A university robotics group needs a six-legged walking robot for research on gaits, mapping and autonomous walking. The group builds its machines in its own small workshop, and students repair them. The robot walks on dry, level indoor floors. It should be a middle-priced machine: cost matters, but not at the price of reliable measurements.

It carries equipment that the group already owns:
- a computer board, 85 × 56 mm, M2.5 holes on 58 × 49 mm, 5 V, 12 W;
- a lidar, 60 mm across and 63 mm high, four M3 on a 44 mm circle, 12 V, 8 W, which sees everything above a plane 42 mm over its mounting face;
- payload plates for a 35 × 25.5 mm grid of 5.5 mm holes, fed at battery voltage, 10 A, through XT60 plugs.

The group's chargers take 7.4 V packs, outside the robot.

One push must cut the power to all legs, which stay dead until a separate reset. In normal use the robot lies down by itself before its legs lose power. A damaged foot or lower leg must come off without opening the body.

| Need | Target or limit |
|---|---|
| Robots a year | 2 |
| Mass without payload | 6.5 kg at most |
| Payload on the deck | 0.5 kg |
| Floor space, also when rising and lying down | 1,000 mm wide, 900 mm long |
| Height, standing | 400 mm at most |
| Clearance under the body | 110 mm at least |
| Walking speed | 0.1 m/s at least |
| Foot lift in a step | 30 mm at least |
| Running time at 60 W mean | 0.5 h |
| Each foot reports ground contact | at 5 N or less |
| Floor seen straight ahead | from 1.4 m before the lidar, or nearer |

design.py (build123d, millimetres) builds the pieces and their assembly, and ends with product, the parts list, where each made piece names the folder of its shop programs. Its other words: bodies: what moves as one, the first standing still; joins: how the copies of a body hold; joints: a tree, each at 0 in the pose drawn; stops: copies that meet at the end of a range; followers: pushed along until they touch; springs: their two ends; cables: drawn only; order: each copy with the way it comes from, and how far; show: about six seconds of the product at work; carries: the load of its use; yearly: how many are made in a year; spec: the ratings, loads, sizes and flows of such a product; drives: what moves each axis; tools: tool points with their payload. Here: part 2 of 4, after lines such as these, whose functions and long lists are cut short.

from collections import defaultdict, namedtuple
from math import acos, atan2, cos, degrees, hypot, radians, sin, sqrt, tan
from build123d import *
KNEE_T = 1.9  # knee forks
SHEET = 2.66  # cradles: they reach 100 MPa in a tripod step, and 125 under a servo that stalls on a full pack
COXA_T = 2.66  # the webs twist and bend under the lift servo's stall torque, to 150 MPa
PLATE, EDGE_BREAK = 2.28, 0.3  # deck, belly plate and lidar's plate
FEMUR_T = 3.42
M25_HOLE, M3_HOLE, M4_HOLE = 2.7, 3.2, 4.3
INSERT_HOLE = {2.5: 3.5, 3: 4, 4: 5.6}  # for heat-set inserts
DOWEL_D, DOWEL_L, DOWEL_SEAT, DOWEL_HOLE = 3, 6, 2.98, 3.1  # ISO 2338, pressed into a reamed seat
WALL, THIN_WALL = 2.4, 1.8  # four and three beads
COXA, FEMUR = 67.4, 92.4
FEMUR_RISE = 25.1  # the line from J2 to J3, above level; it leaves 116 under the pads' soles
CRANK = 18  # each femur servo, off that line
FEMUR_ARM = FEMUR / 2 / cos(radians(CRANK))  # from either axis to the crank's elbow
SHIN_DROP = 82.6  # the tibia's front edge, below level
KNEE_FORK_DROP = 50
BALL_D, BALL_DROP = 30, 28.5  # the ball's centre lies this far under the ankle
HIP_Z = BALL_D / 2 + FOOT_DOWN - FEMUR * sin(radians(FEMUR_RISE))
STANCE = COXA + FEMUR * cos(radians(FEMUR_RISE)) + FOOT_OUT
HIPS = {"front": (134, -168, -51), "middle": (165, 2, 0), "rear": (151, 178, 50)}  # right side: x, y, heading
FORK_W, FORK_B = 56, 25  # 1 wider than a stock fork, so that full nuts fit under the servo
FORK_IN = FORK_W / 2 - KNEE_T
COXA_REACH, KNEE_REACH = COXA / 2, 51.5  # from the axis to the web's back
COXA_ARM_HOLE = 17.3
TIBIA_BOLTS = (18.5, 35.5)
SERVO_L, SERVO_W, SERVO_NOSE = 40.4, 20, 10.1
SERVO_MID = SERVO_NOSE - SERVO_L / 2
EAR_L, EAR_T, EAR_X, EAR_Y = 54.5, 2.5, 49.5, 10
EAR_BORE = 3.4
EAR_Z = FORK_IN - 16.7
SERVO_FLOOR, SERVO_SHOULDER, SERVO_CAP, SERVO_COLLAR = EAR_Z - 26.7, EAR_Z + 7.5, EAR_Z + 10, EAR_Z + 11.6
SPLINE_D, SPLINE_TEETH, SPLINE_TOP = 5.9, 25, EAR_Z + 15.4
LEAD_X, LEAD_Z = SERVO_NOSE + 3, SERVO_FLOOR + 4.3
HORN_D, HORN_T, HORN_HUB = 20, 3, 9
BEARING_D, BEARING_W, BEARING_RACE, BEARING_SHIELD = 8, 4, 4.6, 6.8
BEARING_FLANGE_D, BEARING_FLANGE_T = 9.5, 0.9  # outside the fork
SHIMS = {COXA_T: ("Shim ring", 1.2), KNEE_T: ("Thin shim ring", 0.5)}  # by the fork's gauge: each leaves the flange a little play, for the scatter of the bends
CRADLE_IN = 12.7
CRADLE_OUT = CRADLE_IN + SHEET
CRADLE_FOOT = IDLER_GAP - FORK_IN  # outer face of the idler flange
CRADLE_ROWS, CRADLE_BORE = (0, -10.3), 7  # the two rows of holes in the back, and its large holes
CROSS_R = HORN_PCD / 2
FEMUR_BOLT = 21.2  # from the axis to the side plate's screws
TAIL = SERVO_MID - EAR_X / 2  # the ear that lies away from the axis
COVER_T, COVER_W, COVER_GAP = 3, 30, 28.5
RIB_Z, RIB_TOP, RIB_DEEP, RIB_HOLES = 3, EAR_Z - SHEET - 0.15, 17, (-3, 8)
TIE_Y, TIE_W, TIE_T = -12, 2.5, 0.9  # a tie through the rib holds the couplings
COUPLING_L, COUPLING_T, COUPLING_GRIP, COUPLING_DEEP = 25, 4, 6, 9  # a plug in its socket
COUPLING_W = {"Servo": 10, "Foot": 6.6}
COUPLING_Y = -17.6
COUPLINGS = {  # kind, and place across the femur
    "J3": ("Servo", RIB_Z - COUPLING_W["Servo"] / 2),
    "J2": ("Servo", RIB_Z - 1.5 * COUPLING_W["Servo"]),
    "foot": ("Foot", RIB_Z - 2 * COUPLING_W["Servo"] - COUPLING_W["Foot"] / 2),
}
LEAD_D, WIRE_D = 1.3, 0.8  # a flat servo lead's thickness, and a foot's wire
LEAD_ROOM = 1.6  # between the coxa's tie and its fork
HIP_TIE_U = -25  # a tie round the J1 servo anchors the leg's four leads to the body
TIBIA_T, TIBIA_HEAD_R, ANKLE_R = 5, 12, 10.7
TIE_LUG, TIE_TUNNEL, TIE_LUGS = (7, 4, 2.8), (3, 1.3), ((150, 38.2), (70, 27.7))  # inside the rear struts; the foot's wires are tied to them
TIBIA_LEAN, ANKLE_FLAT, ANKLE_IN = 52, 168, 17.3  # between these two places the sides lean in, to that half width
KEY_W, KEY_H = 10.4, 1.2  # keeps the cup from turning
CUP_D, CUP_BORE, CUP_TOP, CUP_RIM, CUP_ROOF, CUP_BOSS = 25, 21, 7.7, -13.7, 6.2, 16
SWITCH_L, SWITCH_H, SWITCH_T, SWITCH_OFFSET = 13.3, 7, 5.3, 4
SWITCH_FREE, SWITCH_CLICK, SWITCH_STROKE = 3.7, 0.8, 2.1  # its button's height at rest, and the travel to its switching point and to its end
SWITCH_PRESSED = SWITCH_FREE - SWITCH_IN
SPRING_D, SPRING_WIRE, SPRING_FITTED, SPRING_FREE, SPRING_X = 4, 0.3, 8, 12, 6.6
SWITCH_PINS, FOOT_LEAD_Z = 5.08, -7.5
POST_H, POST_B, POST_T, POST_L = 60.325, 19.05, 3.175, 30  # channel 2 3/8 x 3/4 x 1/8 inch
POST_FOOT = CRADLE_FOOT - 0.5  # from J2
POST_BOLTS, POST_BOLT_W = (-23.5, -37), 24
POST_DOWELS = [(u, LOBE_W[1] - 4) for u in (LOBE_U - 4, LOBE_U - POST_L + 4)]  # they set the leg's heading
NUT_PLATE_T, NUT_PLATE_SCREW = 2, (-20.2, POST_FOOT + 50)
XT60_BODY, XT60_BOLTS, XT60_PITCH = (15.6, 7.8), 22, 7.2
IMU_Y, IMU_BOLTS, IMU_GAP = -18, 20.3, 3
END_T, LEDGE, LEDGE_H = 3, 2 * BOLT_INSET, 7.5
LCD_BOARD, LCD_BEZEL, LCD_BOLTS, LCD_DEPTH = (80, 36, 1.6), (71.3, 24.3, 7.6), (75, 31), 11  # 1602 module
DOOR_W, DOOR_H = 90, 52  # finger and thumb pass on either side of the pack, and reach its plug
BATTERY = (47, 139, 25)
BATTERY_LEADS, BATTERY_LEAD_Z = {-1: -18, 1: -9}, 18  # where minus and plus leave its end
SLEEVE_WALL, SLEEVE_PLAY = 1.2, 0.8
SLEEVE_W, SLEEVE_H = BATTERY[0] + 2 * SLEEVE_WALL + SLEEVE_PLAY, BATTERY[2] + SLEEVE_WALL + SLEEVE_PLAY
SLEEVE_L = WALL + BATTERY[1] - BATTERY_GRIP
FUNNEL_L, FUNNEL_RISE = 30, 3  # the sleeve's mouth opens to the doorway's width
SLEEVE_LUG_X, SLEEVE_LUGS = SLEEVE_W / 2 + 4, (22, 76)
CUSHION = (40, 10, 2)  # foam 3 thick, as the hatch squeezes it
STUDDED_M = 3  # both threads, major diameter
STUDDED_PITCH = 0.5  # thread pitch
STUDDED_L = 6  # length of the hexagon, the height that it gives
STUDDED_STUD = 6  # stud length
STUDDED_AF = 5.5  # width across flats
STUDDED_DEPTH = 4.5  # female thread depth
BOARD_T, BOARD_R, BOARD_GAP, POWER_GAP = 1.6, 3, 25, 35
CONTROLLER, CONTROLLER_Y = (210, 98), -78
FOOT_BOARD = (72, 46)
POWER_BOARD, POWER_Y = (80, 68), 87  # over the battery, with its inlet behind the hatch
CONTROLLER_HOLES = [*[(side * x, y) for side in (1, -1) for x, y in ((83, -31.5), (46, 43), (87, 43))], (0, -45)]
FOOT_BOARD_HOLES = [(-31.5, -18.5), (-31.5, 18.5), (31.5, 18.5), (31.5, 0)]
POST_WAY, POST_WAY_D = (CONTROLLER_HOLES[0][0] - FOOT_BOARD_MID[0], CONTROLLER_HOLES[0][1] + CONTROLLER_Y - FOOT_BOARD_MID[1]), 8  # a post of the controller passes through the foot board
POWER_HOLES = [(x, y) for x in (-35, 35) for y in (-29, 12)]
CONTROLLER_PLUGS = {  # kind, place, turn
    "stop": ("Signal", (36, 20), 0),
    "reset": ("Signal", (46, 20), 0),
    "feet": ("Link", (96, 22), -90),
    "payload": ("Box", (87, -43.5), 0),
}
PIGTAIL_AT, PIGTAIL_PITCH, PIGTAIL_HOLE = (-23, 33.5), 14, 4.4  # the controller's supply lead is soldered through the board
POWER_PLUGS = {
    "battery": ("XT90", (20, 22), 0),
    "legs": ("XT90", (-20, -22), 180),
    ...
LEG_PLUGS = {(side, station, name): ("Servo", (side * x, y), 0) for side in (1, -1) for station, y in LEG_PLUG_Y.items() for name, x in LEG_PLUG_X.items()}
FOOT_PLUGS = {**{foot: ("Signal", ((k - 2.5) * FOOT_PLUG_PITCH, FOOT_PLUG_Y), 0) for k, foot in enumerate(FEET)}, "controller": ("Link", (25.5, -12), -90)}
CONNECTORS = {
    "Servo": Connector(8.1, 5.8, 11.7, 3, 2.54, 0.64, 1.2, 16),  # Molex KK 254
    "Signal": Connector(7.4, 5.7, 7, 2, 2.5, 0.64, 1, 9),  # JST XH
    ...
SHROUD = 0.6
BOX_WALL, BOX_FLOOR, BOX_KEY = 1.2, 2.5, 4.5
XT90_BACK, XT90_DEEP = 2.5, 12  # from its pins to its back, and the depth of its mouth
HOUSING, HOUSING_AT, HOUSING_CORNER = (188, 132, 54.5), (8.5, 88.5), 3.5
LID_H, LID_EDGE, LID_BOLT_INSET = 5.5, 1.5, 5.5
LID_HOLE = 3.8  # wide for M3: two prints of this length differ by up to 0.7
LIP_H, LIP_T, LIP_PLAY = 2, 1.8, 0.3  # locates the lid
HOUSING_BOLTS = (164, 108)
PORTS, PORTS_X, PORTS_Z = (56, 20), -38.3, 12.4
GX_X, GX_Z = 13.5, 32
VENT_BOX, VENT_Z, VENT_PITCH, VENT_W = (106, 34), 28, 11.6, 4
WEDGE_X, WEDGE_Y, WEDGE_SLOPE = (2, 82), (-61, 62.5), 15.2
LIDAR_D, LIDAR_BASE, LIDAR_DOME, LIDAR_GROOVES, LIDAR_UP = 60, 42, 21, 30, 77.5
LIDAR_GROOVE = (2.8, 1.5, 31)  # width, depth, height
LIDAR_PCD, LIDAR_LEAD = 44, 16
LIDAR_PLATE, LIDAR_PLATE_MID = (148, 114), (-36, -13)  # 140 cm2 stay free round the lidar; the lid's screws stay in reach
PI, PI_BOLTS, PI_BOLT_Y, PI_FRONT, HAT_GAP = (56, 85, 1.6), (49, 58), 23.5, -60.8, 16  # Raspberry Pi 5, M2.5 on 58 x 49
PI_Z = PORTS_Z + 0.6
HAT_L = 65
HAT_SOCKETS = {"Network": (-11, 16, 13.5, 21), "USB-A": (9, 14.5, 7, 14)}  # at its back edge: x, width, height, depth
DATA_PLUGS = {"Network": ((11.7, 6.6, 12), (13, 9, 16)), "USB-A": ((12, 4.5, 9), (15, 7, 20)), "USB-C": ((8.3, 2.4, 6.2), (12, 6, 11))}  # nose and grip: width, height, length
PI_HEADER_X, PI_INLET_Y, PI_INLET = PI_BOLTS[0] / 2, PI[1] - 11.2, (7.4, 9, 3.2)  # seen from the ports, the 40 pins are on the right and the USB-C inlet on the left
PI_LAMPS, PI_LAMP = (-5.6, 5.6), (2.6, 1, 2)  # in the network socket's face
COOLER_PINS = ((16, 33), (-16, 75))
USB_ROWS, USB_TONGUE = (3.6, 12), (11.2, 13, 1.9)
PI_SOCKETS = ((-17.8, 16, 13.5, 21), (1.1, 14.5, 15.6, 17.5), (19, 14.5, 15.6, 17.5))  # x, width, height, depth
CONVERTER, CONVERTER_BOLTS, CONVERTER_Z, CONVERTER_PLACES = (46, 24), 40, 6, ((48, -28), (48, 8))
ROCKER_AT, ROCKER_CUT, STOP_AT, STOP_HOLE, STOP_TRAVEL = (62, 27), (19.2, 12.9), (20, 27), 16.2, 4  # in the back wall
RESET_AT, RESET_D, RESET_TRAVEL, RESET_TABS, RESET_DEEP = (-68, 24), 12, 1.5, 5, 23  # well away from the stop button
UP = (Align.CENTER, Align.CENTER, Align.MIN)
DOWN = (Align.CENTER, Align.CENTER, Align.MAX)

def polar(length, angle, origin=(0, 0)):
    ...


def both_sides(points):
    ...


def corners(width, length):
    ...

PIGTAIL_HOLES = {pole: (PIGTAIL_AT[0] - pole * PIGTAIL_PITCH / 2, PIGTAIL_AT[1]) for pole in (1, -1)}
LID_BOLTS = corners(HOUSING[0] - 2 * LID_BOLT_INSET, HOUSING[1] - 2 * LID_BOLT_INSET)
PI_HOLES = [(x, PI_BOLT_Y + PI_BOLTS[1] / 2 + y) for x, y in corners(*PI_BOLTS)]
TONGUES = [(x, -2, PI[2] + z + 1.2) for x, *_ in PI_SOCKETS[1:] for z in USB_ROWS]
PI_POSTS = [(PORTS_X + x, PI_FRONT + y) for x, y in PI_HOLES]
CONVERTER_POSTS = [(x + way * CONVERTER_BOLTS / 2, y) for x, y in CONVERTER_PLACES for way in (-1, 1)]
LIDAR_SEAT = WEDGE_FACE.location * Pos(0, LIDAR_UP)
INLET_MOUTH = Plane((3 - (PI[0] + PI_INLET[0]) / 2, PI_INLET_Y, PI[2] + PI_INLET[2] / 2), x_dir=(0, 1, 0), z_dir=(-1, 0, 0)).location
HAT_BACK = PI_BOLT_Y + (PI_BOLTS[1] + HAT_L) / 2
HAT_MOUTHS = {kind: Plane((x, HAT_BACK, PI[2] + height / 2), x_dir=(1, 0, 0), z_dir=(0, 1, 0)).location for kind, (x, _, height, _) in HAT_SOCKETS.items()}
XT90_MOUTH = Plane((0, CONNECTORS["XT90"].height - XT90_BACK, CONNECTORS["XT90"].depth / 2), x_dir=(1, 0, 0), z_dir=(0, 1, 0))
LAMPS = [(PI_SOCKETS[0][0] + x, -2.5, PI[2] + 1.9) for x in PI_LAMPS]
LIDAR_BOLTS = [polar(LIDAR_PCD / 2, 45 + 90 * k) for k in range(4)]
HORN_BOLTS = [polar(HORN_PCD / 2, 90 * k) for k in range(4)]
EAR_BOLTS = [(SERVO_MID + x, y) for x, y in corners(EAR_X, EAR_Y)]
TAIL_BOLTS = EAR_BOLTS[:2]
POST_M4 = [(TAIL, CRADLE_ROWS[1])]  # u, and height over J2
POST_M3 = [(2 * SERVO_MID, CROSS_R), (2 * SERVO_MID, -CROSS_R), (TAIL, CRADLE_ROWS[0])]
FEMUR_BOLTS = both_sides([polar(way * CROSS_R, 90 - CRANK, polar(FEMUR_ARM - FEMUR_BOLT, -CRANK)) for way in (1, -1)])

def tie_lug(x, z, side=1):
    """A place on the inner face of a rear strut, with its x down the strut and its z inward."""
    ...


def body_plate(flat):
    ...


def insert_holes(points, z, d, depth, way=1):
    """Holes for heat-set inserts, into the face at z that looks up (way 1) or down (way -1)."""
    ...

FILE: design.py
def make_battery_sleeve():
    """A hood over the pack, which slides on the belly plate from the doorway through a funnel; its shut end is at y = 0"""
    lugs = both_sides([(SLEEVE_LUG_X, y) for y in SLEEVE_LUGS])
    throat, mouth, rise = SLEEVE_L - FUNNEL_L, DOOR_W + 2 * SLEEVE_WALL, SLEEVE_H + FUNNEL_RISE
    outside = [(0, SLEEVE_W, SLEEVE_H), (throat, SLEEVE_W, SLEEVE_H), (SLEEVE_L, mouth + 1, rise)]
    room = [(WALL, SLEEVE_W - 2 * SLEEVE_WALL, SLEEVE_H - SLEEVE_WALL), (throat + 0.5, SLEEVE_W - 2 * SLEEVE_WALL, SLEEVE_H - SLEEVE_WALL), (SLEEVE_L, DOOR_W, rise - SLEEVE_WALL)]
    with BuildPart() as part:
        with BuildSketch():
            for x, y in lugs:
                root, tip = (x / SLEEVE_LUG_X * v for v in (SLEEVE_W / 2 - 0.5, SLEEVE_LUG_X + 4.5))
                Polygon(*[(root, y - 15), (tip, y - 4.5), (tip, y + 4.5), (root, y + 4.5)][:: 1 if x > 0 else -1], align=None)
        extrude(amount=LEDGE_H)
        for rows, mode in ((outside, Mode.ADD), (room, Mode.SUBTRACT)):
            for y, width, height in rows:
                with BuildSketch(Plane.XZ.offset(-y)):
                    Rectangle(width, height, align=(Align.CENTER, Align.MIN))
            loft(ruled=True, mode=mode)
        with BuildSketch(Plane.YZ):  # cooling holes in the sides
            with Locations((sum(SLEEVE_LUGS) / 2 - 5, SLEEVE_H / 2)):
                with GridLocations(18, 0, 2, 1):
                    Rectangle(10, 10, rotation=45)
        extrude(amount=SLEEVE_W, both=True, mode=Mode.SUBTRACT)
        insert_holes(lugs, 0, 3, LEDGE_H, -1)
    return part.part


def board(size, holes, plugs, ways=(), way_d=None):
    with BuildPart() as part:
        with BuildSketch():
            RectangleRounded(*size, BOARD_R)
            with Locations(*holes):
                Circle(M3_HOLE / 2, mode=Mode.SUBTRACT)
            for kind, point, turn in plugs.values():
                plug = CONNECTORS[kind]
                with Locations(Location(point, turn)):
                    with GridLocations(plug.pitch, plug.pitch, plug.pins, plug.rows):
                        Circle(plug.hole / 2, mode=Mode.SUBTRACT)
            for point in ways:
                with Locations(point):
                    Circle(way_d / 2, mode=Mode.SUBTRACT)
        extrude(amount=BOARD_T)
    return part.part


def make_leg_controller():
    return board(CONTROLLER, CONTROLLER_HOLES, CONTROLLER_PLUGS | LEG_PLUGS, PIGTAIL_HOLES.values(), PIGTAIL_HOLE)


def make_foot_board():
    return board(FOOT_BOARD, FOOT_BOARD_HOLES, FOOT_PLUGS, [POST_WAY], POST_WAY_D)


def make_power_board():
    return board(POWER_BOARD, POWER_HOLES, POWER_PLUGS)


# ---------------------------------------------------------------- computer housing
def housing_outline(inset=0):
    with BuildSketch() as outline:
        Rectangle(HOUSING[0] - 2 * inset, HOUSING[1] - 2 * inset)
        chamfer(outline.vertices(), HOUSING_CORNER)
    return outline.sketch


def housing_room(inset):
    """The inside of housing and lid, which leaves a post in each corner."""
    with BuildSketch() as room:
        Rectangle(HOUSING[0] - 2 * inset, HOUSING[1] - 2 * inset)
        with Locations(*corners(*HOUSING[:2])):
            RectangleRounded(*[2 * (LID_BOLT_INSET + inset + 2)] * 2, 4, mode=Mode.SUBTRACT)
    return room.sketch


def vents():
    """Eleven slots at 45 degrees, within the vent's field."""
    half_w, half_h = VENT_BOX[0] / 2, VENT_BOX[1] / 2
    with BuildSketch() as slots:
        for k in range(-5, 6):
            y = k * VENT_PITCH
            top, bottom = min(half_h, y + half_w), max(-half_h, y - half_w)
            with Locations((y - (top + bottom) / 2, VENT_Z + (top + bottom) / 2)):
                SlotOverall((top - bottom) * sqrt(2) + 2, VENT_W, rotation=-45)
    return slots.sketch


def make_housing():
    width, length, height = HOUSING
    outline, room, slots = housing_outline(), housing_room(WALL), vents()
    with BuildPart() as part:
        extrude(outline, amount=height)
        extrude(Pos(Z=THIN_WALL) * room, amount=height, mode=Mode.SUBTRACT)
        extrude(Plane.YZ * slots, amount=width, both=True, mode=Mode.SUBTRACT)
        with BuildSketch(Plane.XZ.offset(length / 2)):
            with Locations((PORTS_X, PORTS_Z)):
                Rectangle(*PORTS, align=(Align.CENTER, Align.MIN))
            with Locations((GX_X, GX_Z)):
                Circle(12.2 / 2)  # GX12
        extrude(amount=-WALL, mode=Mode.SUBTRACT)
        with BuildSketch(Plane.XZ.offset(-length / 2)):
            with Locations(ROCKER_AT):
                Rectangle(*ROCKER_CUT)
            with Locations(STOP_AT):
                Circle(STOP_HOLE / 2)
            with Locations(RESET_AT):
                Circle(RESET_D / 2 + 0.15)
        extrude(amount=WALL, mode=Mode.SUBTRACT)
        with BuildSketch():  # ways for the cables, and screw holes
            with Locations((PORTS_X, 0)):
                RectangleRounded(34, 100, 8)
            with Locations((40, 42)):
                RectangleRounded(60, 26, 8)
            with Locations((12, -20)):
                RectangleRounded(18, 60, 8)
            with Locations(*corners(*HOUSING_BOLTS)):
                Circle(1.7)
        extrude(amount=THIN_WALL, mode=Mode.SUBTRACT)
        for posts, top in ((PI_POSTS, PI_Z), (CONVERTER_POSTS, CONVERTER_Z + 1)):
            with Locations(*posts):
                Cylinder(3.6, top, align=UP)
            insert_holes(posts, top, 2.5, min(top - 1.2, 7))
        insert_holes(LID_BOLTS, height, 3, 7)
    return part.part


def make_lid():
    run = WEDGE_Y[1] - WEDGE_Y[0]
    rise = run * tan(radians(WEDGE_SLOPE))
    sunk = WALL / cos(radians(WEDGE_SLOPE))
    outline, lip, room = housing_outline(), housing_room(WALL + LIP_PLAY), housing_room(WALL + LIP_PLAY + LIP_T)
    with BuildPart() as part:
        extrude(outline, amount=LID_H)
        chamfer(part.faces().sort_by(Axis.Z)[-1].edges(), LID_EDGE)
        with BuildPart() as wedge:
            with BuildSketch(Plane.YZ.offset(WEDGE_X[0])):
                Polygon((WEDGE_Y[0] - 8, 0), (WEDGE_Y[1], 0), (WEDGE_Y[1], LID_H + rise), (WEDGE_Y[0] - 8, LID_H - 8 * tan(radians(WEDGE_SLOPE))), align=None)
            extrude(amount=WEDGE_X[1] - WEDGE_X[0])
            slope = wedge.faces().sort_by(SortBy.AREA)[-1]
            chamfer(slope.edges().sort_by(Axis.Y)[1:] + wedge.edges().filter_by(Axis.Z).group_by(Axis.Y)[-1], LID_EDGE)
            split(bisect_by=Plane.XY.offset(LID_H - 0.5))
            split(bisect_by=Plane.XY.offset(LID_H + rise - LID_EDGE / 2), keep=Keep.BOTTOM)  # takes the edge off the ridge
        extrude(lip, amount=-LIP_H)
        chamfer(part.faces().sort_by(Axis.Z)[0].edges(), 0.6)
        extrude(room, amount=LID_H - WALL, both=True, mode=Mode.SUBTRACT)
        with BuildSketch(Plane.YZ.offset(WEDGE_X[0] + WALL)) as hollow:
            back = WEDGE_Y[1] - WALL
            Polygon((WEDGE_Y[0] + 2, 0), (back, 0), (back, LID_H + rise - sunk - WALL * tan(radians(WEDGE_SLOPE))), (WEDGE_Y[0] + 2, LID_H - sunk + 2 * tan(radians(WEDGE_SLOPE))), align=None)
            fillet(hollow.vertices().sort_by(Axis.Y)[-1], 2)
        extrude(amount=WEDGE_X[1] - WEDGE_X[0] - 2 * WALL, mode=Mode.SUBTRACT)
        with Locations(LIDAR_SEAT):
            Hole(LIDAR_LEAD / 2, 2 * WALL)
            with Locations(*LIDAR_BOLTS):
                Hole(1.7, 2 * WALL)
        with Locations(*[(x, y, LID_H) for x, y in LID_BOLTS]):
            CounterSinkHole(LID_HOLE / 2, 3.4, LID_H, 90)
    return part.part


def make_lidar_plate():
    """Lies between lidar and lid and spreads the lidar's heat; the origin is under the lidar's middle."""
    with BuildSketch() as flat:
        with Locations(LIDAR_PLATE_MID):
            RectangleRounded(*LIDAR_PLATE, 8)
        Circle(LIDAR_LEAD / 2, mode=Mode.SUBTRACT)
        with Locations(*LIDAR_BOLTS):
            Circle(M3_HOLE / 2, mode=Mode.SUBTRACT)
    return body_plate(flat.sketch)


# ---------------------------------------------------------------- bought units
def ring(outer, bore, height, z=0):
    with BuildPart() as part:
        with BuildSketch(Plane.XY.offset(z)):
            Circle(outer / 2)
            Circle(bore / 2, mode=Mode.SUBTRACT)
        extrude(amount=height)
    return part.part


def spline(play=0):
    return [polar(SPLINE_D / 2 + play - 0.3 * (k % 2), 180 * k / SPLINE_TEETH) for k in range(2 * SPLINE_TEETH)]


def make_servo_case():
    with BuildPart() as part:
        with BuildSketch(Plane.XY.offset(SERVO_FLOOR)):
            with Locations((SERVO_MID, 0)):
                RectangleRounded(SERVO_L, SERVO_W, 1.2)
        extrude(amount=SERVO_SHOULDER - SERVO_FLOOR)
        with BuildSketch(Plane.XY.offset(SERVO_SHOULDER)):  # gear cap
            Circle(SERVO_W / 2 - 1)
            Rectangle(27, SERVO_W - 2, align=(Align.MAX, Align.CENTER))
        extrude(amount=SERVO_CAP - SERVO_SHOULDER)
        chamfer(part.faces().sort_by(Axis.Z)[-1].edges(), 1)
        with Locations((0, 0, SERVO_CAP)):
            Cylinder(6.5, SERVO_COLLAR - SERVO_CAP, align=UP)
        with BuildSketch(Plane.XY.offset(EAR_Z)):
            with Locations((SERVO_MID, 0)):
                RectangleRounded(EAR_L, SERVO_W - 2.4, 1.5)
            with Locations(*EAR_BOLTS):
                Circle(EAR_BORE / 2, mode=Mode.SUBTRACT)
        extrude(amount=EAR_T)
        with BuildSketch(Plane.XZ):  # gussets on the ears
            with Locations((SERVO_MID, EAR_Z + EAR_T)):
                Trapezoid(EAR_L - 2, 2.5, 23, align=(Align.CENTER, Align.MIN))
        extrude(amount=0.8, both=True)
        with Locations((LEAD_X, 0, LEAD_Z)):  # the lead's grommet
            Box(4, 7, 5, align=(Align.MAX, Align.CENTER, Align.CENTER))
        with Locations((0, 0, SERVO_COLLAR)):
            Hole(SPLINE_D / 2 + 0.05, 2)
    return part.part


def make_servo_output():
    with BuildPart() as part:
        with Locations((0, 0, SERVO_COLLAR - 2)):
            Cylinder(SPLINE_D / 2, 2.4, align=UP)
        with BuildSketch(Plane.XY.offset(SPLINE_TOP)):
            Polygon(*spline(), align=None)
        extrude(amount=SERVO_COLLAR - SPLINE_TOP)
        with Locations((0, 0, SPLINE_TOP)):
            Hole(1.5, 5.5)
    return part.part


def make_servo_horn():
    with BuildPart() as part:
        with Locations((0, 0, FORK_IN)):
            Cylinder(HORN_D / 2, HORN_T, align=DOWN)
            Cylinder(HORN_HUB / 2, FORK_IN - SERVO_COLLAR - 0.5, align=DOWN)
            Hole(M3_HOLE / 2)
            with Locations(*HORN_BOLTS):
                Hole(1.5)
        with BuildSketch(Plane.XY.offset(SPLINE_TOP)):
            Polygon(*spline(0.02), align=None)
        extrude(amount=-5, mode=Mode.SUBTRACT)
    return part.part


def make_bearing_outer():
    with BuildPart() as part:
        Cylinder(BEARING_D / 2, BEARING_W, align=DOWN)
        chamfer(part.edges().sort_by(Axis.Z)[-1], 0.3)
        with Locations((0, 0, -BEARING_W)):
            Cylinder(BEARING_FLANGE_D / 2, BEARING_FLANGE_T, align=UP)
        with Locations((0, 0, 0), (0, 0, -BEARING_W)):  # the shields lie below the rings' faces
            Cylinder(BEARING_SHIELD / 2, 0.4, mode=Mode.SUBTRACT)
        Hole(BEARING_RACE / 2 + 0.05)
    return part.part


def make_bearing_inner():
    return ring(BEARING_RACE, 3, BEARING_W, -BEARING_W)


def cable_tie(y0, y1, z0, z1):
    """As it lies round that rectangle."""
    with BuildPart() as part:
        with BuildSketch(Plane.YZ):
            with Locations(((y0 + y1) / 2, (z0 + z1) / 2)):
                RectangleRounded(y1 - y0 + 2 * TIE_T, z1 - z0 + 2 * TIE_T, TIE_T + 0.1)
                RectangleRounded(y1 - y0, z1 - z0, 0.1, mode=Mode.SUBTRACT)
        extrude(amount=TIE_W / 2, both=True)
        with Locations((0, (y0 + y1) / 2, z1)):
            Box(4.4, 4.4, 3.6, align=UP)
    return part.part


def make_cable_tie():
    """Through the femur's rib and round the three couplings."""
    kind, z = COUPLINGS["foot"]
    return cable_tie(COUPLING_Y - COUPLING_T / 2, TIE_Y - TIE_T / 2, z - COUPLING_W[kind] / 2, RIB_TOP + 0.05)


def make_coxa_tie():
    """Through the hole in the swing fork's lower arm, and round its edge and the leads that run under it."""
    return cable_tie(-FORK_IN - COXA_T - LEAD_ROOM, -FORK_IN, TIE_T / 2, FORK_B / 2)


def make_hip_tie():
    """Round the J1 servo and the leads on its open side; the post's screws and the servo's ear keep it from sliding."""
    return cable_tie(-SERVO_W / 2 - LEAD_D, SERVO_W / 2, SERVO_FLOOR, SERVO_CAP)


def make_shin_tie():
    """Through a lug of the tibia, and round the foot's wires on it."""
    return cable_tie(-TIE_LUG[1] / 2, TIE_LUG[1] / 2, TIE_TUNNEL[1], TIE_LUG[2] + WIRE_D)


def coupling_socket(kind):
    """On the end of an extension lead; its mouth faces +x."""
    section = coupling_section(kind)
    with BuildPart() as part:
        with Locations((COUPLING_L / 2 - COUPLING_GRIP, 0, 0)):
            Box(COUPLING_L - COUPLING_GRIP, COUPLING_T, COUPLING_W[kind], align=(Align.MAX, Align.CENTER, Align.CENTER))
        extrude(Plane.YZ.offset(COUPLING_L / 2) * section, amount=COUPLING_GRIP + COUPLING_DEEP, dir=(-1, 0, 0), mode=Mode.SUBTRACT)
    return part.part


def coupling_section(kind):
    with BuildSketch() as section:
        Rectangle(COUPLING_T - 2 * SHROUD, COUPLING_W[kind] - 2)
        chamfer(section.vertices().group_by(Axis.X)[0], 0.7)
    return section.sketch


def coupling_plug(kind):
    section = coupling_section(kind)
    with BuildPart() as part:
        extrude(Plane.YZ.offset(COUPLING_L / 2) * section, amount=COUPLING_GRIP + COUPLING_DEEP, dir=(-1, 0, 0))
        chamfer(part.faces().sort_by(Axis.X)[0].edges(), 0.3)
    return part.part


def make_foot_switch():
    """Sealed microswitch with a long stroke; the origin is the middle of its top."""
    with BuildPart() as part:
        Box(SWITCH_T, SWITCH_L, SWITCH_H, align=DOWN)
        with Locations(*[(0, y, -SWITCH_H) for y in (-SWITCH_PINS, 0, SWITCH_PINS)]):
            Box(1.2, 0.5, 3.5, align=DOWN)
        with Locations((0, SWITCH_OFFSET, 0)):
            Hole(0.9, 3.2)
    return part.part


def make_foot_switch_button():
    with BuildPart() as part:
        with Locations((0, SWITCH_OFFSET, SWITCH_PRESSED)):
            Cylinder(0.85, SWITCH_FREE + 0.8, align=DOWN)
    return part.part


def make_lidar_base():
    width, depth, height = LIDAR_GROOVE
    with BuildPart() as groove:
        with BuildSketch(Plane.YZ.offset(LIDAR_D / 2 - depth)):
            SlotOverall(2 * height, width, rotation=90)
        extrude(amount=2 * depth)
    with BuildPart() as part:
        Cylinder(LIDAR_D / 2, LIDAR_BASE, align=UP)
        chamfer(part.edges().filter_by(GeomType.CIRCLE), 0.6)
        with PolarLocations(0, LIDAR_GROOVES):
            add(groove.part, mode=Mode.SUBTRACT)
        with Locations(*LIDAR_BOLTS):
            Cylinder(1.5, 7, align=UP, mode=Mode.SUBTRACT)
        Cylinder(5, 6, align=DOWN)  # cable outlet
    return part.part


def make_lidar_dome():
    rim, band = LIDAR_D / 2 - 0.6, 2.5
    radius = ((rim - 0.8) ** 2 + (LIDAR_DOME - band) ** 2) / (2 * (LIDAR_DOME - band))
    with BuildPart() as part:
        with BuildSketch(Plane.XZ):
            with BuildLine():
                Polyline((0, LIDAR_BASE + LIDAR_DOME), (0, LIDAR_BASE), (rim, LIDAR_BASE), (rim - 0.8, LIDAR_BASE + band))
                RadiusArc((rim - 0.8, LIDAR_BASE + band), (0, LIDAR_BASE + LIDAR_DOME), -radius)
            make_face()
        revolve()
    return part.part


def make_computer():
    """The board without its cooler; the origin is under the middle of the edge that has the ports."""
    with BuildPart() as part:
        with BuildSketch():
            RectangleRounded(PI[0], PI[1], 3, align=(Align.CENTER, Align.MIN))
            with Locations(*PI_HOLES):
                Circle(M25_HOLE / 2, mode=Mode.SUBTRACT)
            with Locations(*COOLER_PINS):
                Circle(1.5, mode=Mode.SUBTRACT)
        extrude(amount=PI[2])
        with Locations((PI_HEADER_X, PI_BOLT_Y + PI_BOLTS[1] / 2, PI[2])):  # 40-pin header
            Box(5, 50.8, 8.5, align=UP)
        with Locations((3 - PI[0] / 2, PI_INLET_Y, PI[2])):
            Box(*PI_INLET, align=UP)
        with Locations(INLET_MOUTH):
            Box(*DATA_PLUGS["USB-C"][0], align=DOWN, mode=Mode.SUBTRACT)
    return part.part


def make_computer_cooler():
    with BuildPart() as part:
        with Locations((0, 54, PI[2])):
            Box(38, 50, 4, align=UP)
            with Locations((0, 15, 0)):
                with GridLocations(4.6, 0, 9, 1):
                    Box(1.2, 20, 11, align=UP)
            with Locations((0, -10, 0)):
                Box(30, 30, 11, align=UP)
        with Locations((0, 44, PI[2] + 11)):
            Hole(11, 5)
        with Locations(*[(x, y, PI[2]) for x, y in COOLER_PINS]):
            Cylinder(1.5, 2 * PI[2], align=DOWN)
    return part.part

def make_computer_ports():
    with BuildPart() as part:
        for x, width, height, depth in PI_SOCKETS:
            with Locations((x, -2.5, PI[2])):
                Box(width, depth, height, align=(Align.CENTER, Align.MIN, Align.MIN))
        with Locations((0, 16, PI[2])):  # the shields' common ground
            Box(40, 1, 0.5, align=(Align.CENTER, Align.MAX, Align.MIN))
        with BuildSketch(Plane.XZ.offset(2.5)):
            with Locations((PI_SOCKETS[0][0], PI[2] + 7.8)):  # RJ45
                Rectangle(11.8, 7)
                with Locations((0, -4.5)):
                    Rectangle(6, 3.5)
            with Locations(*[(x, PI[2] + z) for x, *_ in PI_SOCKETS[1:] for z in USB_ROWS]):  # USB-A
                Rectangle(12.6, 5.2)
        extrude(amount=-9, mode=Mode.SUBTRACT)
        with Locations(*TONGUES):
            Box(*USB_TONGUE, align=(Align.CENTER, Align.MIN, Align.CENTER), mode=Mode.SUBTRACT)
        with Locations(*LAMPS):
            Box(*PI_LAMP, align=(Align.CENTER, Align.MIN, Align.CENTER), mode=Mode.SUBTRACT)
    return part.part


def make_port_lamp():
    with BuildPart() as part:
        Box(*PI_LAMP, align=(Align.CENTER, Align.MIN, Align.CENTER))
    return part.part


def make_usb_tongue():
    with BuildPart() as part:
        Box(*USB_TONGUE, align=(Align.CENTER, Align.MIN, Align.CENTER))
    return part.part


def make_network_hat():
    """Gives the computer an inner Ethernet and USB socket, for the lidar and the leg controller"""
    middle = PI_BOLT_Y + PI_BOLTS[1] / 2
    with BuildPart() as part:
        with BuildSketch():
            with Locations((0, middle)):
                RectangleRounded(PI[0], HAT_L, 3)
            with Locations(*PI_HOLES):
                Circle(M25_HOLE / 2, mode=Mode.SUBTRACT)
        extrude(amount=PI[2])
        for kind, (x, width, height, depth) in HAT_SOCKETS.items():
            with Locations((x, HAT_BACK, PI[2])):
                Box(width, depth, height, align=(Align.CENTER, Align.MAX, Align.MIN))
            with Locations(HAT_MOUTHS[kind]):
                Box(*DATA_PLUGS[kind][0], align=DOWN, mode=Mode.SUBTRACT)
        with Locations((PI_HEADER_X, middle, PI[2])):  # stacking header: its socket sits on the computer's 40 pins, and carries them through
            Box(5, 50.8, 8.5, align=UP)
            Box(5, 50.8, PI[2] + HAT_GAP - 8.5, align=DOWN)
    return part.part


def data_plug(kind):
    """Its nose goes down into the socket from z = 0."""
    nose, grip = DATA_PLUGS[kind]
    with BuildPart() as part:
        Box(*grip, align=UP)
        fillet(part.edges().filter_by(Axis.Z), 1.5)
        Box(*nose, align=DOWN)
        chamfer(part.faces().sort_by(Axis.Z)[0].edges(), 0.3)
    return part.part


def make_converter():
    with BuildPart() as part:
        with BuildSketch():
            RectangleRounded(*CONVERTER, 1.5)
            with GridLocations(CONVERTER_BOLTS, 0, 2, 1):
                Circle(M25_HOLE / 2, mode=Mode.SUBTRACT)
        extrude(amount=BOARD_T)
        with Locations((0, 0, BOARD_T)):
            Box(12, 12, 7, align=UP)
            with GridLocations(23, 12, 2, 2):
                Cylinder(3.2, 8, align=UP)
    return part.part


def make_inertial_module():
    with BuildPart() as part:
        with BuildSketch():
            with Locations((0, 7.5)):
                RectangleRounded(26.7, 20.3, 2.5)
            with GridLocations(IMU_BOLTS, 0, 2, 1):
                Circle(M3_HOLE / 2, mode=Mode.SUBTRACT)
        extrude(amount=-BOARD_T)
        with Locations((0, 6, -BOARD_T)):
            Box(5.2, 3.8, 1.1, align=DOWN)
        with Locations((0, 15, -BOARD_T)):
            Box(8, 4.3, 3, align=DOWN)
    return part.part


def make_display():
    with BuildPart() as part:
        with BuildSketch():
            Rectangle(*LCD_BOARD[:2])
            with Locations(*corners(*LCD_BOLTS)):
                Circle(1.25, mode=Mode.SUBTRACT)
        extrude(amount=-LCD_BOARD[2])
        Box(*LCD_BEZEL, align=UP)
        with Locations((-10, 6, -LCD_BOARD[2])):  # I2C backpack
            Box(42, 19, 8, align=DOWN)
    return part.part


def make_battery():
    with BuildPart() as part:
        Box(*BATTERY, align=(Align.CENTER, Align.MIN, Align.MIN))
        fillet(part.edges().filter_by(Axis.Y), 3)
        with Locations((12, BATTERY[1], BATTERY_LEAD_Z)):  # the balance socket, JST XH, for the charger
            Box(10, 7, 5.7, align=(Align.CENTER, Align.MAX, Align.CENTER), mode=Mode.SUBTRACT)
    return part.part


def make_cushion():
    with BuildPart() as part:
        Box(*CUSHION, align=DOWN)
    return part.part


def make_xt60_socket():
    """XT60 panel socket: its flange stands on z = 0, with a captive M2.5 nut in each ear. The end with the cut corners, at +x, is minus."""
    with BuildPart() as part:
        with BuildSketch() as flange:
            Rectangle(XT60_BOLTS + 5.5, 9)
            chamfer(flange.vertices(), 1)
        extrude(amount=5)
        with BuildSketch(Plane.XY.offset(-6)) as nose:
            Rectangle(*XT60_BODY)
            chamfer(nose.vertices().group_by(Axis.X)[-1], 2.4)
            chamfer(nose.vertices().group_by(Axis.X)[0], 0.6)
        extrude(amount=14.5)
        with Locations((0, 0, -6)):
            with GridLocations(XT60_PITCH, 0, 2, 1):
                Cylinder(2.1, 4, align=DOWN)
        with BuildSketch(Plane.XY.offset(8.5)):  # a rim stands round the contacts
            add(nose.sketch_local)
            offset(amount=-1.2, kind=Kind.INTERSECTION)
        extrude(amount=-1, mode=Mode.SUBTRACT)
        with Locations((0, 0, 8.5)):
            with GridLocations(XT60_PITCH, 0, 2, 1):
                Hole(2.2, 8)
        with GridLocations(XT60_BOLTS, 0, 2, 1):
            Cylinder(1.25, 4.5, align=UP, mode=Mode.SUBTRACT)
    return part.part


def plug_section(kind):
    """Two cut corners, at the minus end, key a plug."""
    size = CONNECTORS[kind]
    with BuildSketch() as section:
        Rectangle(size.width - 2 * SHROUD, size.depth - 2 * SHROUD)
        chamfer(section.vertices().group_by(Axis.X)[0], size.depth / 8)
        with GridLocations(size.pitch, 0, size.pins, 1):
            Circle(size.pin / 2, mode=Mode.SUBTRACT)
    return section.sketch


def header(kind):
    size, section = CONNECTORS[kind], plug_section(kind)
    with BuildPart() as part:
        Box(size.width, size.depth, size.height, align=UP)
        extrude(Pos(Z=SHROUD) * section, amount=size.height, dir=(0, 0, 1), mode=Mode.SUBTRACT)
        with GridLocations(size.pitch, 0, size.pins, 1):
            Cylinder(size.hole / 2 - 0.15, BOARD_T + 1, align=DOWN)
    return part.part


def lead_plug(kind):
    size, section = CONNECTORS[kind], plug_section(kind)
    with BuildPart() as part:
        extrude(Pos(Z=SHROUD) * section, amount=size.height - SHROUD, dir=(0, 0, 1))
        chamfer(part.faces().sort_by(Axis.Z)[0].outer_wire().edges(), 0.3)
        with Locations((0, 0, size.height)):
            Box(size.width, size.depth, size.plug - size.height, align=UP)
    return part.part


def make_box_header():
    """Two rows of pins in a shroud, whose key slot faces -y."""
    size = CONNECTORS["Box"]
    with BuildPart() as part:
        Box(size.width, size.depth, size.height, align=UP)
        with BuildSketch(Plane.XY.offset(BOX_FLOOR)):
            Rectangle(size.width - 2 * BOX_WALL, size.depth - 2 * BOX_WALL)
            Rectangle(BOX_KEY, size.depth, align=(Align.CENTER, Align.MAX))
        extrude(amount=size.height, mode=Mode.SUBTRACT)
        with BuildSketch(Plane.XY.offset(-BOARD_T - 1)):
            with GridLocations(size.pitch, size.pitch, size.pins, size.rows):
                Rectangle(size.pin, size.pin)
        extrude(amount=BOARD_T + size.height + 0.5)
    return part.part


def make_xt90_header():
    """Lies on the board with its mouth toward +y; the origin is between its pins."""
    size, section = CONNECTORS["XT90"], plug_section("XT90")
    with BuildPart() as part:
        with Locations((0, -XT90_BACK, 0)):
            Box(size.width, size.height, size.depth, align=(Align.CENTER, Align.MIN, Align.MIN))
        extrude(XT90_MOUTH * section, amount=XT90_DEEP, dir=(0, -1, 0), mode=Mode.SUBTRACT)
        with GridLocations(size.pitch, 0, size.pins, 1):
            Cylinder(size.hole / 2 - 0.15, BOARD_T + 1, align=DOWN)
    return part.part


def make_xt90_lead_plug():
    size, section = CONNECTORS["XT90"], plug_section("XT90")
    with BuildPart() as part:
        extrude(XT90_MOUTH * section, amount=XT90_DEEP, dir=(0, -1, 0))
        chamfer(part.faces().sort_by(Axis.Y)[0].outer_wire().edges(), 0.3)
        with Locations((0, size.height - XT90_BACK, 0)):
            Box(size.width, size.plug - size.height, size.depth, align=(Align.CENTER, Align.MIN, Align.MIN))
    return part.part


def make_console_socket():
    """GX12 panel socket; the flange bears on z = 0, and the thread points to +z."""
    with BuildPart() as part:
        Cylinder(7.5, 2, align=DOWN)
        with Locations((0, 0, -6.5)):
            Cylinder(6, 16, align=UP)
        chamfer(part.faces().sort_by(Axis.Z)[-1].edges(), 0.4)
        Hole(4.8)
    return part.part


def make_console_insert():
    with BuildPart() as part:
        with Locations((0, 0, -6.5)):
            Cylinder(4.8, 10, align=UP)
        with Locations((0, 0, -10)):
            with PolarLocations(2.7, 4, 45):
                Cylinder(0.5, 17.5, align=UP)
    return part.part


def make_console_nut():
    with BuildPart() as part:
        Cylinder(7.8, 2, align=UP)
        with BuildSketch():
            RegularPolygon(7.2, 6, major_radius=False)
        extrude(amount=2, mode=Mode.INTERSECT)
        Hole(6)
    return part.part


def make_stop_button():
    with BuildPart() as part:
        Cylinder(10, 5, align=UP)
        Cylinder(8, 9.5, align=DOWN)
        with Locations((0, 0, -9.5)):
            Box(11, 11, 18.5, align=DOWN)
        with Locations((0, 0, 5)):
            Hole(6.7, 10)
    return part.part


def make_stop_head():
    with BuildPart() as part:
        with Locations((0, 0, 13)):
            Cylinder(15, 14, align=UP)
        fillet(part.edges().group_by(Axis.Z)[-1], 7)
        with Locations((0, 0, -1)):
            Cylinder(6.65, 15, align=UP)
    return part.part


def make_stop_nut():
    with BuildPart() as part:
        Cylinder(10, 4, align=UP)
        with PolarLocations(10, 12):
            Hole(1)
        Hole(8)
    return part.part


def make_reset_body():
    """Panel push button; its head bears on z = 0."""
    with BuildPart() as part:
        Cylinder(RESET_D / 2 + 1, 1.5, align=UP)
        chamfer(part.edges().sort_by(Axis.Z)[-1], 0.8)
        Cylinder(RESET_D / 2, 12, align=DOWN)
        Cylinder(RESET_D / 2 - 1, RESET_DEEP - 5, align=DOWN)
        with GridLocations(RESET_TABS, 0, 2, 1):
            Box(0.5, 2.2, RESET_DEEP, align=DOWN)
        with Locations((0, 0, -1.1 - RESET_TRAVEL)):
            Cylinder(4.6, 9, align=UP, mode=Mode.SUBTRACT)
    return part.part


def make_reset_button():
    with BuildPart() as part:
        with Locations((0, 0, -1)):
            Cylinder(4.5, 2.8, align=UP)
        fillet(part.edges().sort_by(Axis.Z)[-1], 0.25)
    return part.part


def make_main_switch():
    with BuildPart() as part:
        Box(21, 15, 2, align=UP)
        Box(19, 12.7, 11, align=DOWN)
        with BuildSketch(Plane.XZ):
            Polygon((-8.3, 2), (8.3, 2), (8.3, 5), (0, 3.1), (-8.3, 3.1), align=None)
        extrude(amount=5, both=True)
        with Locations((3.5, 0, -11), (-3.5, 0, -11)):
            Box(0.8, 4.8, 6.1, align=DOWN)
    return part.part


def make_studded_standoff():
    up, down = (Align.CENTER, Align.CENTER, Align.MIN), (Align.CENTER, Align.CENTER, Align.MAX)
    with BuildPart() as standoff:
        Cylinder(0.59 * STUDDED_AF, STUDDED_L, align=up)
        chamfer(standoff.edges().filter_by(GeomType.CIRCLE), 0.08 * STUDDED_AF)  # turned ends, which cut the hexagon's corners
        with BuildSketch():
            RegularPolygon(STUDDED_AF / 2, 6, major_radius=False, rotation=30)
        extrude(amount=STUDDED_L, mode=Mode.INTERSECT)
        with Locations((0, 0, STUDDED_L)):
            Cylinder(STUDDED_M / 2, STUDDED_DEPTH, align=down, mode=Mode.SUBTRACT)  # female thread, at its major diameter
        Cylinder(STUDDED_M / 2 - 0.65 * STUDDED_PITCH, 1.5 * STUDDED_PITCH, align=down)  # undercut
        with Locations((0, 0, -1.5 * STUDDED_PITCH)):
            Cylinder(STUDDED_M / 2, STUDDED_STUD - 1.5 * STUDDED_PITCH, align=down)  # stud
        chamfer(standoff.edges().group_by(Axis.Z)[0], 0.6 * STUDDED_PITCH)
    return standoff.part


def standoff(d, length, flats, stud=0, depth=6):
    with BuildPart() as part:
        with BuildSketch():
            RegularPolygon(flats / 2, 6, major_radius=False)
        extrude(amount=length)
        with Locations((0, 0, length)):
            Hole(d / 2, depth)
        Cylinder(d / 2, stud or depth, align=DOWN if stud else UP, mode=Mode.ADD if stud else Mode.SUBTRACT)
    return part.part


# ---------------------------------------------------------------- standard fasteners
HEADS = {  # diameter, height, key
    "ISO4762": {3: (5.5, 3, 2.5), 4: (7, 4, 3)},
    "ISO7380": {3: (5.7, 1.65, 2), 4: (7.6, 2.2, 2.5)},
    "ISO7045": {2.5: (5, 2.1, 0), 3: (5.6, 2.4, 0)},
    "ISO10642": {3: (6.72, 1.86, 2), 4: (8.96, 2.48, 2.5)},
    "TAPPING": {2.2: (4.2, 1.8, 0)},
}


def screw(standard, d, length):
    across, high, key = HEADS[standard][d]
    r, top = across / 2, 0 if standard == "ISO10642" else high
    with BuildPart() as part:
        with BuildSketch(Plane.XZ):
            with BuildLine():
                shank = [(0, top), (0, -length), (0.38 * d, -length), (d / 2, 0.12 * d - length)]
                if standard == "ISO10642":
                    Polyline(*shank, (d / 2, -high), (r, 0), close=True)
                elif standard == "ISO4762":
                    Polyline(*shank, (d / 2, 0), (r, 0), (r, 0.9 * high), (0.9 * r, high), close=True)
                else:
                    rim, crown = ((r, 0.15 * high), (0.45 * r, high)) if standard == "ISO7380" else ((r, 0.45 * high), (0.57 * r, high))
                    Polyline(crown, *shank, (d / 2, 0), (r, 0), rim)
                    RadiusArc(rim, crown, -r)
            make_face()
        revolve()
        with BuildSketch(Plane.XY.offset(top)):
            if key:
                RegularPolygon(key / 2, 6, major_radius=False)
            else:
                Rectangle(d, 0.22 * d)
                Rectangle(0.22 * d, d)
        extrude(amount=-0.55 * high, mode=Mode.SUBTRACT)
    return part.part


def nut(d, flats, height, collar=0):
    with BuildPart() as part:
        with BuildSketch():
            RegularPolygon(flats / 2, 6, major_radius=False)
        extrude(amount=height)
        if collar:
            Cylinder(0.47 * flats, height + collar, align=UP)
        Hole(d / 2)
    return part.part


def clinch_nut(d, across, height, shank):
    with BuildPart() as part:
        Cylinder(across / 2, height, align=UP)
        Cylinder(shank / 2, 0.9, align=DOWN)
        Hole(d / 2)
    return part.part


def insert(d, length):
    return ring(INSERT_HOLE[d], d, length, -length)


def make_dowel_pin():
    with BuildPart() as part:
        Cylinder(DOWEL_D / 2, DOWEL_L, align=UP)
        chamfer(part.edges().filter_by(GeomType.CIRCLE), 0.3)
    return part.part


# ---------------------------------------------------------------- assembly: each copy's place, body and step
Copy = namedtuple("Copy", "name place")
PLACES, BODIES, JOINS = defaultdict(list), defaultdict(list, frame=[]), []
X, Y, Z = Vector(1, 0, 0), Vector(0, 1, 0), Vector(0, 0, 1)


def at(frame, point, z=Z, x=None):
    """A place at that point of the frame, with its z along the given way."""
    return frame * Plane(point, x_dir=x or (Y if abs(Vector(z).X) > 0.9 else X), z_dir=z).location


def spot(frame, point):
    return [round(v, 3) for v in (frame * Pos(*point)).position]


def way(frame, direction):
    return [round(v, 5) for v in ((frame * Pos(*direction)).position - frame.position).normalized()]


def copies(piece, body, *places):
    new = [Copy(f"{piece}-{len(PLACES[piece]) + k + 1}", place) for k, place in enumerate(places)]
    PLACES[piece] += places
    BODIES[body] += [copy.name for copy in new]
    return new


def step(new, travel, direction=None):
    """These copies come in together: from that direction, or else along their own z."""
    return {"put": [copy.name for copy in new], "from": direction or way(new[0].place, Z), "travel": travel}


def fit(steps, piece, body, places, travel=15, direction=None, join=None):
    """Places copies, adds their step, and joins them: join is (the other copy, how)."""
    new = copies(piece, body, *places)
    steps.append(step(new, travel, direction))
    if join:
        JOINS.extend([copy.name, join[0].name, join[1]] for copy in new)
    return new


def begin(piece, body, place):
    """The first copy of a group, and the group's steps."""
    (first,) = copies(piece, body, place)
    return first, [{"put": [first.name]}]


def group(name, steps, direction, travel):
    return [{"group": name, "steps": steps}, {"put": [f"@{name}"], "from": direction, "travel": travel}]


class Joint:
    """One servo joint. The servo's frame has x toward its lead and z toward its horn; back says on which y the cradle's back lies."""

    def __init__(self, name, servo, back, fork_frame, servo_body, fork_body, kind="Servo"):
        self.kind = kind
        self.name, self.servo, self.back, self.fork, self.servo_body, self.fork_body = name, servo, back, fork_frame, servo_body, fork_body
        self.cradle = servo * Pos(SERVO_MID, 0) * Rot(Z=0 if back > 0 else 180)

    def cradle_steps(self):
        cradle, steps = begin("Servo cradle", self.servo_body, self.cradle)
        fit(steps, "Clinch nut M3", self.servo_body, [self.servo * Pos(Z=CRADLE_FOOT + SHEET)], 5, join=(cradle, "press"))
        return steps

    def ear_nuts(self, bolts):
        return copies("Nut M3", self.servo_body, *[at(self.servo, (x, y, EAR_Z - SHEET), -Z, Y) for x, y in bolts])

    def fit_servo(self, steps, pocketed=()):
        (self.case,), (self.output,) = copies(f"{self.kind} case", self.servo_body, self.servo), copies(f"{self.kind} output", self.fork_body, self.fork)
        steps.append(step([self.case, self.output], 30, way(self.servo, -self.back * Y)))
        under_tab = [[length * v for v in way(self.servo, direction)] for length, direction in ((5.5, -Z), (28, -self.back * Y))]
        for row in (self.back, -self.back):  # the far row first; an open spanner, 12.5 wide, holds each nut that has no pocket from the end of the tab
            bolts = [(x, y) for x, y in EAR_BOLTS if y * row > 0]
            fit(steps, "Cap screw M3x10", self.servo_body, [self.servo * Pos(x, y, EAR_Z + EAR_T) for x, y in bolts])
            nuts = self.ear_nuts([bolt for bolt in bolts if bolt not in pocketed])
            steps.append({"put": [copy.name for copy in nuts], "path": under_tab})
        fit(steps, "Servo horn", self.fork_body, [self.fork], 8)

    def fit_fork(self, steps, piece, direction, travel):
        (self.fork_copy,) = fit(steps, piece, self.fork_body, [self.fork], travel, direction)

    def close(self, steps, t, horn_screw, horn_bolts):
        """Bearing and shim go in from outside on their screw, and centre the fork, which is then screwed to the horn."""
        shim, thickness = SHIMS[t]
        seat = self.fork * Pos(Z=CRADLE_FOOT - thickness)
        _, idler = begin("Cap screw M3x10", self.servo_body, at(self.servo, (0, 0, CRADLE_FOOT - thickness - BEARING_W), -Z))
        rings = copies("Bearing outer", self.fork_body, seat) + copies("Bearing inner", self.servo_body, seat)
        idler.append(step(rings, 12))
        fit(idler, shim, self.servo_body, [seat], 8)
        steps += group(f"{self.name} idler", idler, way(self.fork, -Z), 14)
        JOINS.append([rings[0].name, self.fork_copy.name, "glue"])
        fit(steps, "Pan screw M3x6", self.fork_body, [self.fork * Pos(Z=FORK_IN)])
        fit(steps, horn_screw, self.fork_body, [self.fork * Pos(x, y, FORK_IN + t) for x, y in horn_bolts])


def heading(angle):
    """The direction in a leg's plane that rises by this angle."""
    return Vector(cos(radians(angle)), 0, sin(radians(angle)))


class Leg:
    """Its frame stands on J1, level with J2, with x outward; side is 1 on the right and -1 on the left."""

    def __init__(self, station, side):
        self.station, self.side, self.name = station, side, f"{station} {'right' if side > 0 else 'left'}"
        x, y, angle = HIPS[station]
        self.frame = frame = Pos(side * x, y, HIP_Z) * Rot(Z=angle if side > 0 else 180 - angle)
        self.coxa, self.femur, self.tibia, self.foot, self.button = (f"{self.name} {link}" for link in ("coxa", "femur", "tibia", "foot", "button"))
        hip, across = COXA * X, side * Y
        knee = hip + FEMUR * heading(FEMUR_RISE)
        self.j1 = Joint(f"{self.name} swing", frame, side, frame, "frame", self.coxa)
        self.j2 = Joint(f"{self.name} lift", at(frame, hip, across, -heading(FEMUR_RISE + CRANK)), side, at(frame, hip, across, -X), self.femur, self.coxa, "Lift servo")
        self.j3 = Joint(f"{self.name} knee", at(frame, knee, across, heading(FEMUR_RISE - CRANK)), -side, at(frame, knee, across, heading(-KNEE_FORK_DROP)), self.femur, self.tibia)
        self.elbow = at(frame, hip + FEMUR_ARM * heading(FEMUR_RISE + CRANK), across, -side * heading(FEMUR_RISE))
        self.shin = at(frame, knee, heading(90 - SHIN_DROP), heading(-SHIN_DROP))
        self.lugs = [self.shin * tie_lug(x, z, -side) for x, z in TIE_LUGS]
        self.ankle = frame * Pos(STANCE, 0, BALL_D / 2 + BALL_DROP - HIP_Z)
        self.steps = self.post_steps()
        for part, steps, joint, direction in (("coxa", self.coxa_steps(), self.j1, way(frame, X)), ("femur", self.femur_steps(), self.j2, way(frame, X)), ("tibia", self.tibia_steps(), self.j3, way(self.j3.fork, X))):
            self.steps += group(f"{self.name} {part} unit", steps, direction, 60)
            if joint is self.j3:
                joint.close(self.steps, KNEE_T, "Pan screw M3x5", HORN_BOLTS[1:])  # the tibia's head covers one hole of the knee's horn
            else:
                joint.close(self.steps, COXA_T, "Pan screw M3x6", HORN_BOLTS)
        self.lead_steps()

    def lead_steps(self):
        """Under the femur's elbow both servos and the foot plug into extension leads, which are tied there, on the coxa and on the body."""
        self.couplings = {name: self.elbow * Pos(0, COUPLING_Y, z) * Rot(Y=0 if (name == "J2") == (self.side > 0) else 180) for name, (_, z) in COUPLINGS.items()}
        sockets = []
        for name, (kind, _) in COUPLINGS.items():
            socket, mated = begin(f"{kind} coupling socket", self.femur, self.couplings[name])
            fit(mated, f"{kind} coupling plug", self.femur, [socket.place], COUPLING_DEEP + 1, way(socket.place, X), (socket, "press"))
            self.steps += group(f"{self.name} {name} coupling", mated, way(self.elbow, -Y), 10)
            sockets.append(socket)
        (tie,) = copies("Cable tie", self.femur, self.elbow)
        (lower,) = copies("Coxa tie", self.coxa, at(self.frame, (COXA_ARM_HOLE, 0, 0), -self.side * Y, self.side * X))
        (anchor,) = copies("Hip tie", "frame", at(self.frame, (HIP_TIE_U, 0, 0), Z, self.side * X))
        shin = copies("Shin tie", self.tibia, *self.lugs)
        self.steps += [{"put": [copy.name], "in_place": "tied"} for copy in (tie, lower, anchor, *shin)]
        tied = [(lower, self.j1.fork_copy), (anchor, self.j1.case), *[(tie, other) for other in (self.cover, *sockets)], *[(copy, self.truss) for copy in shin]]
        JOINS.extend([a.name, b.name, "tie"] for a, b in tied)

    def post_steps(self):
        frame, across = self.frame, self.side * Y
        on_web = lambda points, w, z: [at(frame, (u, self.side * w, high), z, Z) for u, high in points]
        post, steps = begin("Right hip post" if self.side > 0 else "Left hip post", "frame", frame)
        for z, inward in ((POST_FOOT + POST_T, Z), (POST_FOOT + POST_H - POST_T, -Z)):
            fit(steps, "Clinch nut M4", "frame", [at(frame, (u, self.side * POST_BOLT_W, z), inward) for u in POST_BOLTS], 5, join=(post, "press"))
        fit(steps, "Dowel pin", "frame", [frame * Pos(u, self.side * w, POST_FOOT - PLATE) for u, w in POST_DOWELS], 8, way(frame, -Z), (post, "press"))
        inside = CRADLE_OUT + POST_T
        fit(steps, "Nut plate", "frame", [at(frame, (0, self.side * (inside + NUT_PLATE_T / 2), 0), -Y, X)], 25, way(frame, across))
        fit(steps, "Pan screw M3x10", "frame", on_web([NUT_PLATE_SCREW], CRADLE_OUT, -across))
        fit(steps, "Lock nut M3", "frame", on_web([NUT_PLATE_SCREW], inside + NUT_PLATE_T, across))
        steps += group(f"{self.name} hip cradle", self.j1.cradle_steps(), way(frame, -across), 20)
        fit(steps, "Button screw M4x10", "frame", on_web(POST_M4, CRADLE_IN, -across))
        fit(steps, "Nut M4", "frame", on_web(POST_M4, inside, across))
        fit(steps, "Button screw M3x10", "frame", on_web(POST_M3, CRADLE_IN, -across))
        fit(steps, "Nut M3", "frame", on_web(POST_M3, inside, across))
        self.j1.fit_servo(steps)
        return steps

    def coxa_steps(self):
        self.j1.fork_copy, steps = begin("Coxa fork", self.coxa, self.j1.fork)
        self.j2.fit_fork(steps, "Coxa fork", way(self.frame, X), 20)
        fit(steps, "Pan screw M3x10", self.coxa, [at(self.frame, (COXA_REACH - COXA_T, w, 0), -X) for w in (CROSS_R, -CROSS_R)])
        fit(steps, "Lock nut M3", self.coxa, [at(self.frame, (COXA_REACH + COXA_T, w, 0), X, Z) for w in (CROSS_R, -CROSS_R)])
        return steps

    def femur_steps(self):
        """The tail ears' nuts are laid in the cover's rib, and the cradles' tabs slide over them and shut them in."""
        elbow, body, joints = self.elbow, self.femur, (self.j2, self.j3)
        self.cover, steps = begin("Femur cover", body, elbow)
        steps.append(step([nut for joint in joints for nut in joint.ear_nuts(TAIL_BOLTS)], 6, way(elbow, Z)))
        for joint in joints:
            steps += group(f"{joint.name} cradle", joint.cradle_steps(), way(joint.servo, X), 25)
            fit(steps, "Cap screw M4x12", body, [at(joint.servo, (TAIL, joint.back * (CRADLE_OUT + COVER_T), CRADLE_ROWS[1]), joint.back * Y)])
            fit(steps, "Lock nut M4", body, [at(joint.servo, (TAIL, joint.back * CRADLE_IN, CRADLE_ROWS[1]), -joint.back * Y, Z)], 6)
        fit(steps, "Femur plate", body, [elbow * Pos(Z=CRADLE_FOOT - FEMUR_T)], 20, way(elbow, -Z))
        # Drawn up to 2.2 N m, each of these screws holds 540 N by friction; a stall on a full pack asks 360
        fit(steps, "Cap screw M4x10", body, [at(elbow, (x, y, CRADLE_FOOT - FEMUR_T), -Z) for x, y in FEMUR_BOLTS])
        fit(steps, "Nut M4", body, [joint.servo * Pos(-FEMUR_BOLT, y, CRADLE_FOOT + SHEET) for joint in joints for y in (CROSS_R, -CROSS_R)], 6)
        for joint in joints:
            joint.fit_servo(steps, TAIL_BOLTS)
        return steps

    def foot_steps(self):
        ankle = self.ankle
        self.plunger, inside = begin("Foot plunger", self.foot, ankle)
        top = ankle * Pos(Z=CUP_ROOF - SWITCH_PRESSED)
        (self.switch,), (self.pin,) = copies("Foot switch", self.foot, top), copies("Foot switch button", self.button, top)
        inside.append(step([self.switch, self.pin], 15))
        JOINS.append([self.switch.name, self.plunger.name, "glue"])
        self.springs = fit(inside, "Foot spring", self.foot, [ankle * Pos(x, 0, CUP_ROOF - SPRING_FITTED) for x in (SPRING_X, -SPRING_X)])
        (self.ball,) = fit(inside, "Foot ball", self.foot, [ankle * Pos(Z=-BALL_DROP)], 20, way(ankle, -Z), (self.plunger, "glue"))
        self.cup, steps = begin("Foot cup", self.tibia, ankle)
        for across in (Y, -Y):
            fit(steps, "Insert M4", self.tibia, [at(ankle, across * (ANKLE_IN + KEY_H), across)], 10, join=(self.cup, "press"))
        fit(steps, "Foot liner", self.tibia, [ankle], 22, way(ankle, -Z))
        return steps + group(f"{self.name} plunger", inside, way(ankle, -Z), 30)

    def tibia_steps(self):
        body, fork_frame = self.tibia, self.j3.fork
        self.truss, steps = begin("Tibia", body, self.shin)
        steps += group(f"{self.name} foot unit", self.foot_steps(), way(self.ankle, -Z), 30)
        self.ankle_screws = [fit(steps, "Countersunk screw M4x14", body, [at(self.ankle, across * (ANKLE_IN + TIBIA_T), across)], 20)[0] for across in (Y, -Y)]
        self.j3.fit_fork(steps, "Knee fork", way(fork_frame, -X), 60)
        for out in (Z, -Z):
            bolts = lambda z, direction: [at(fork_frame, x * X + z * out, direction) for x in TIBIA_BOLTS]
            fit(steps, "Wide washer M4", body, bolts(FORK_W / 2 + TIBIA_T, out))
            fit(steps, "Button screw M4x14", body, bolts(FORK_W / 2 + TIBIA_T + 1, out))
            fit(steps, "Lock nut M4", body, bolts(FORK_IN, -out), 8)
        return steps


WORLD = Location()
DOWNWARD = [0, 0, -1]


def from_above(points, z, frame=WORLD):
    return [frame * Pos(x, y, z) for x, y in points]


def from_below(points, z, frame=WORLD):
    return [at(frame, (x, y, z), -Z) for x, y in points]


def wall_steps(piece, place, bolts):
    wall, steps = begin(piece, "frame", place)
    fit(steps, "Insert M4", "frame", from_above(bolts, POST_H, place), 10, join=(wall, "press"))
    fit(steps, "Insert M4", "frame", from_below(bolts, 0, place), 10, join=(wall, "press"))
    return wall, steps


def board_steps(piece, place, sockets):
    """A board has its headers soldered in, and comes down on its standoffs."""
    circuit, aside = begin(piece, "frame", place)
    for kind in sorted({kind for kind, _ in sockets.values()}):
        names = [name for name, (other, _) in sockets.items() if other == kind]
        HEADERS.update(zip(names, fit(aside, f"{kind} header", "frame", [sockets[name][1] for name in names], 10, join=(circuit, "solder"))))
    return group(piece.lower(), aside, [0, 0, 1], 40)
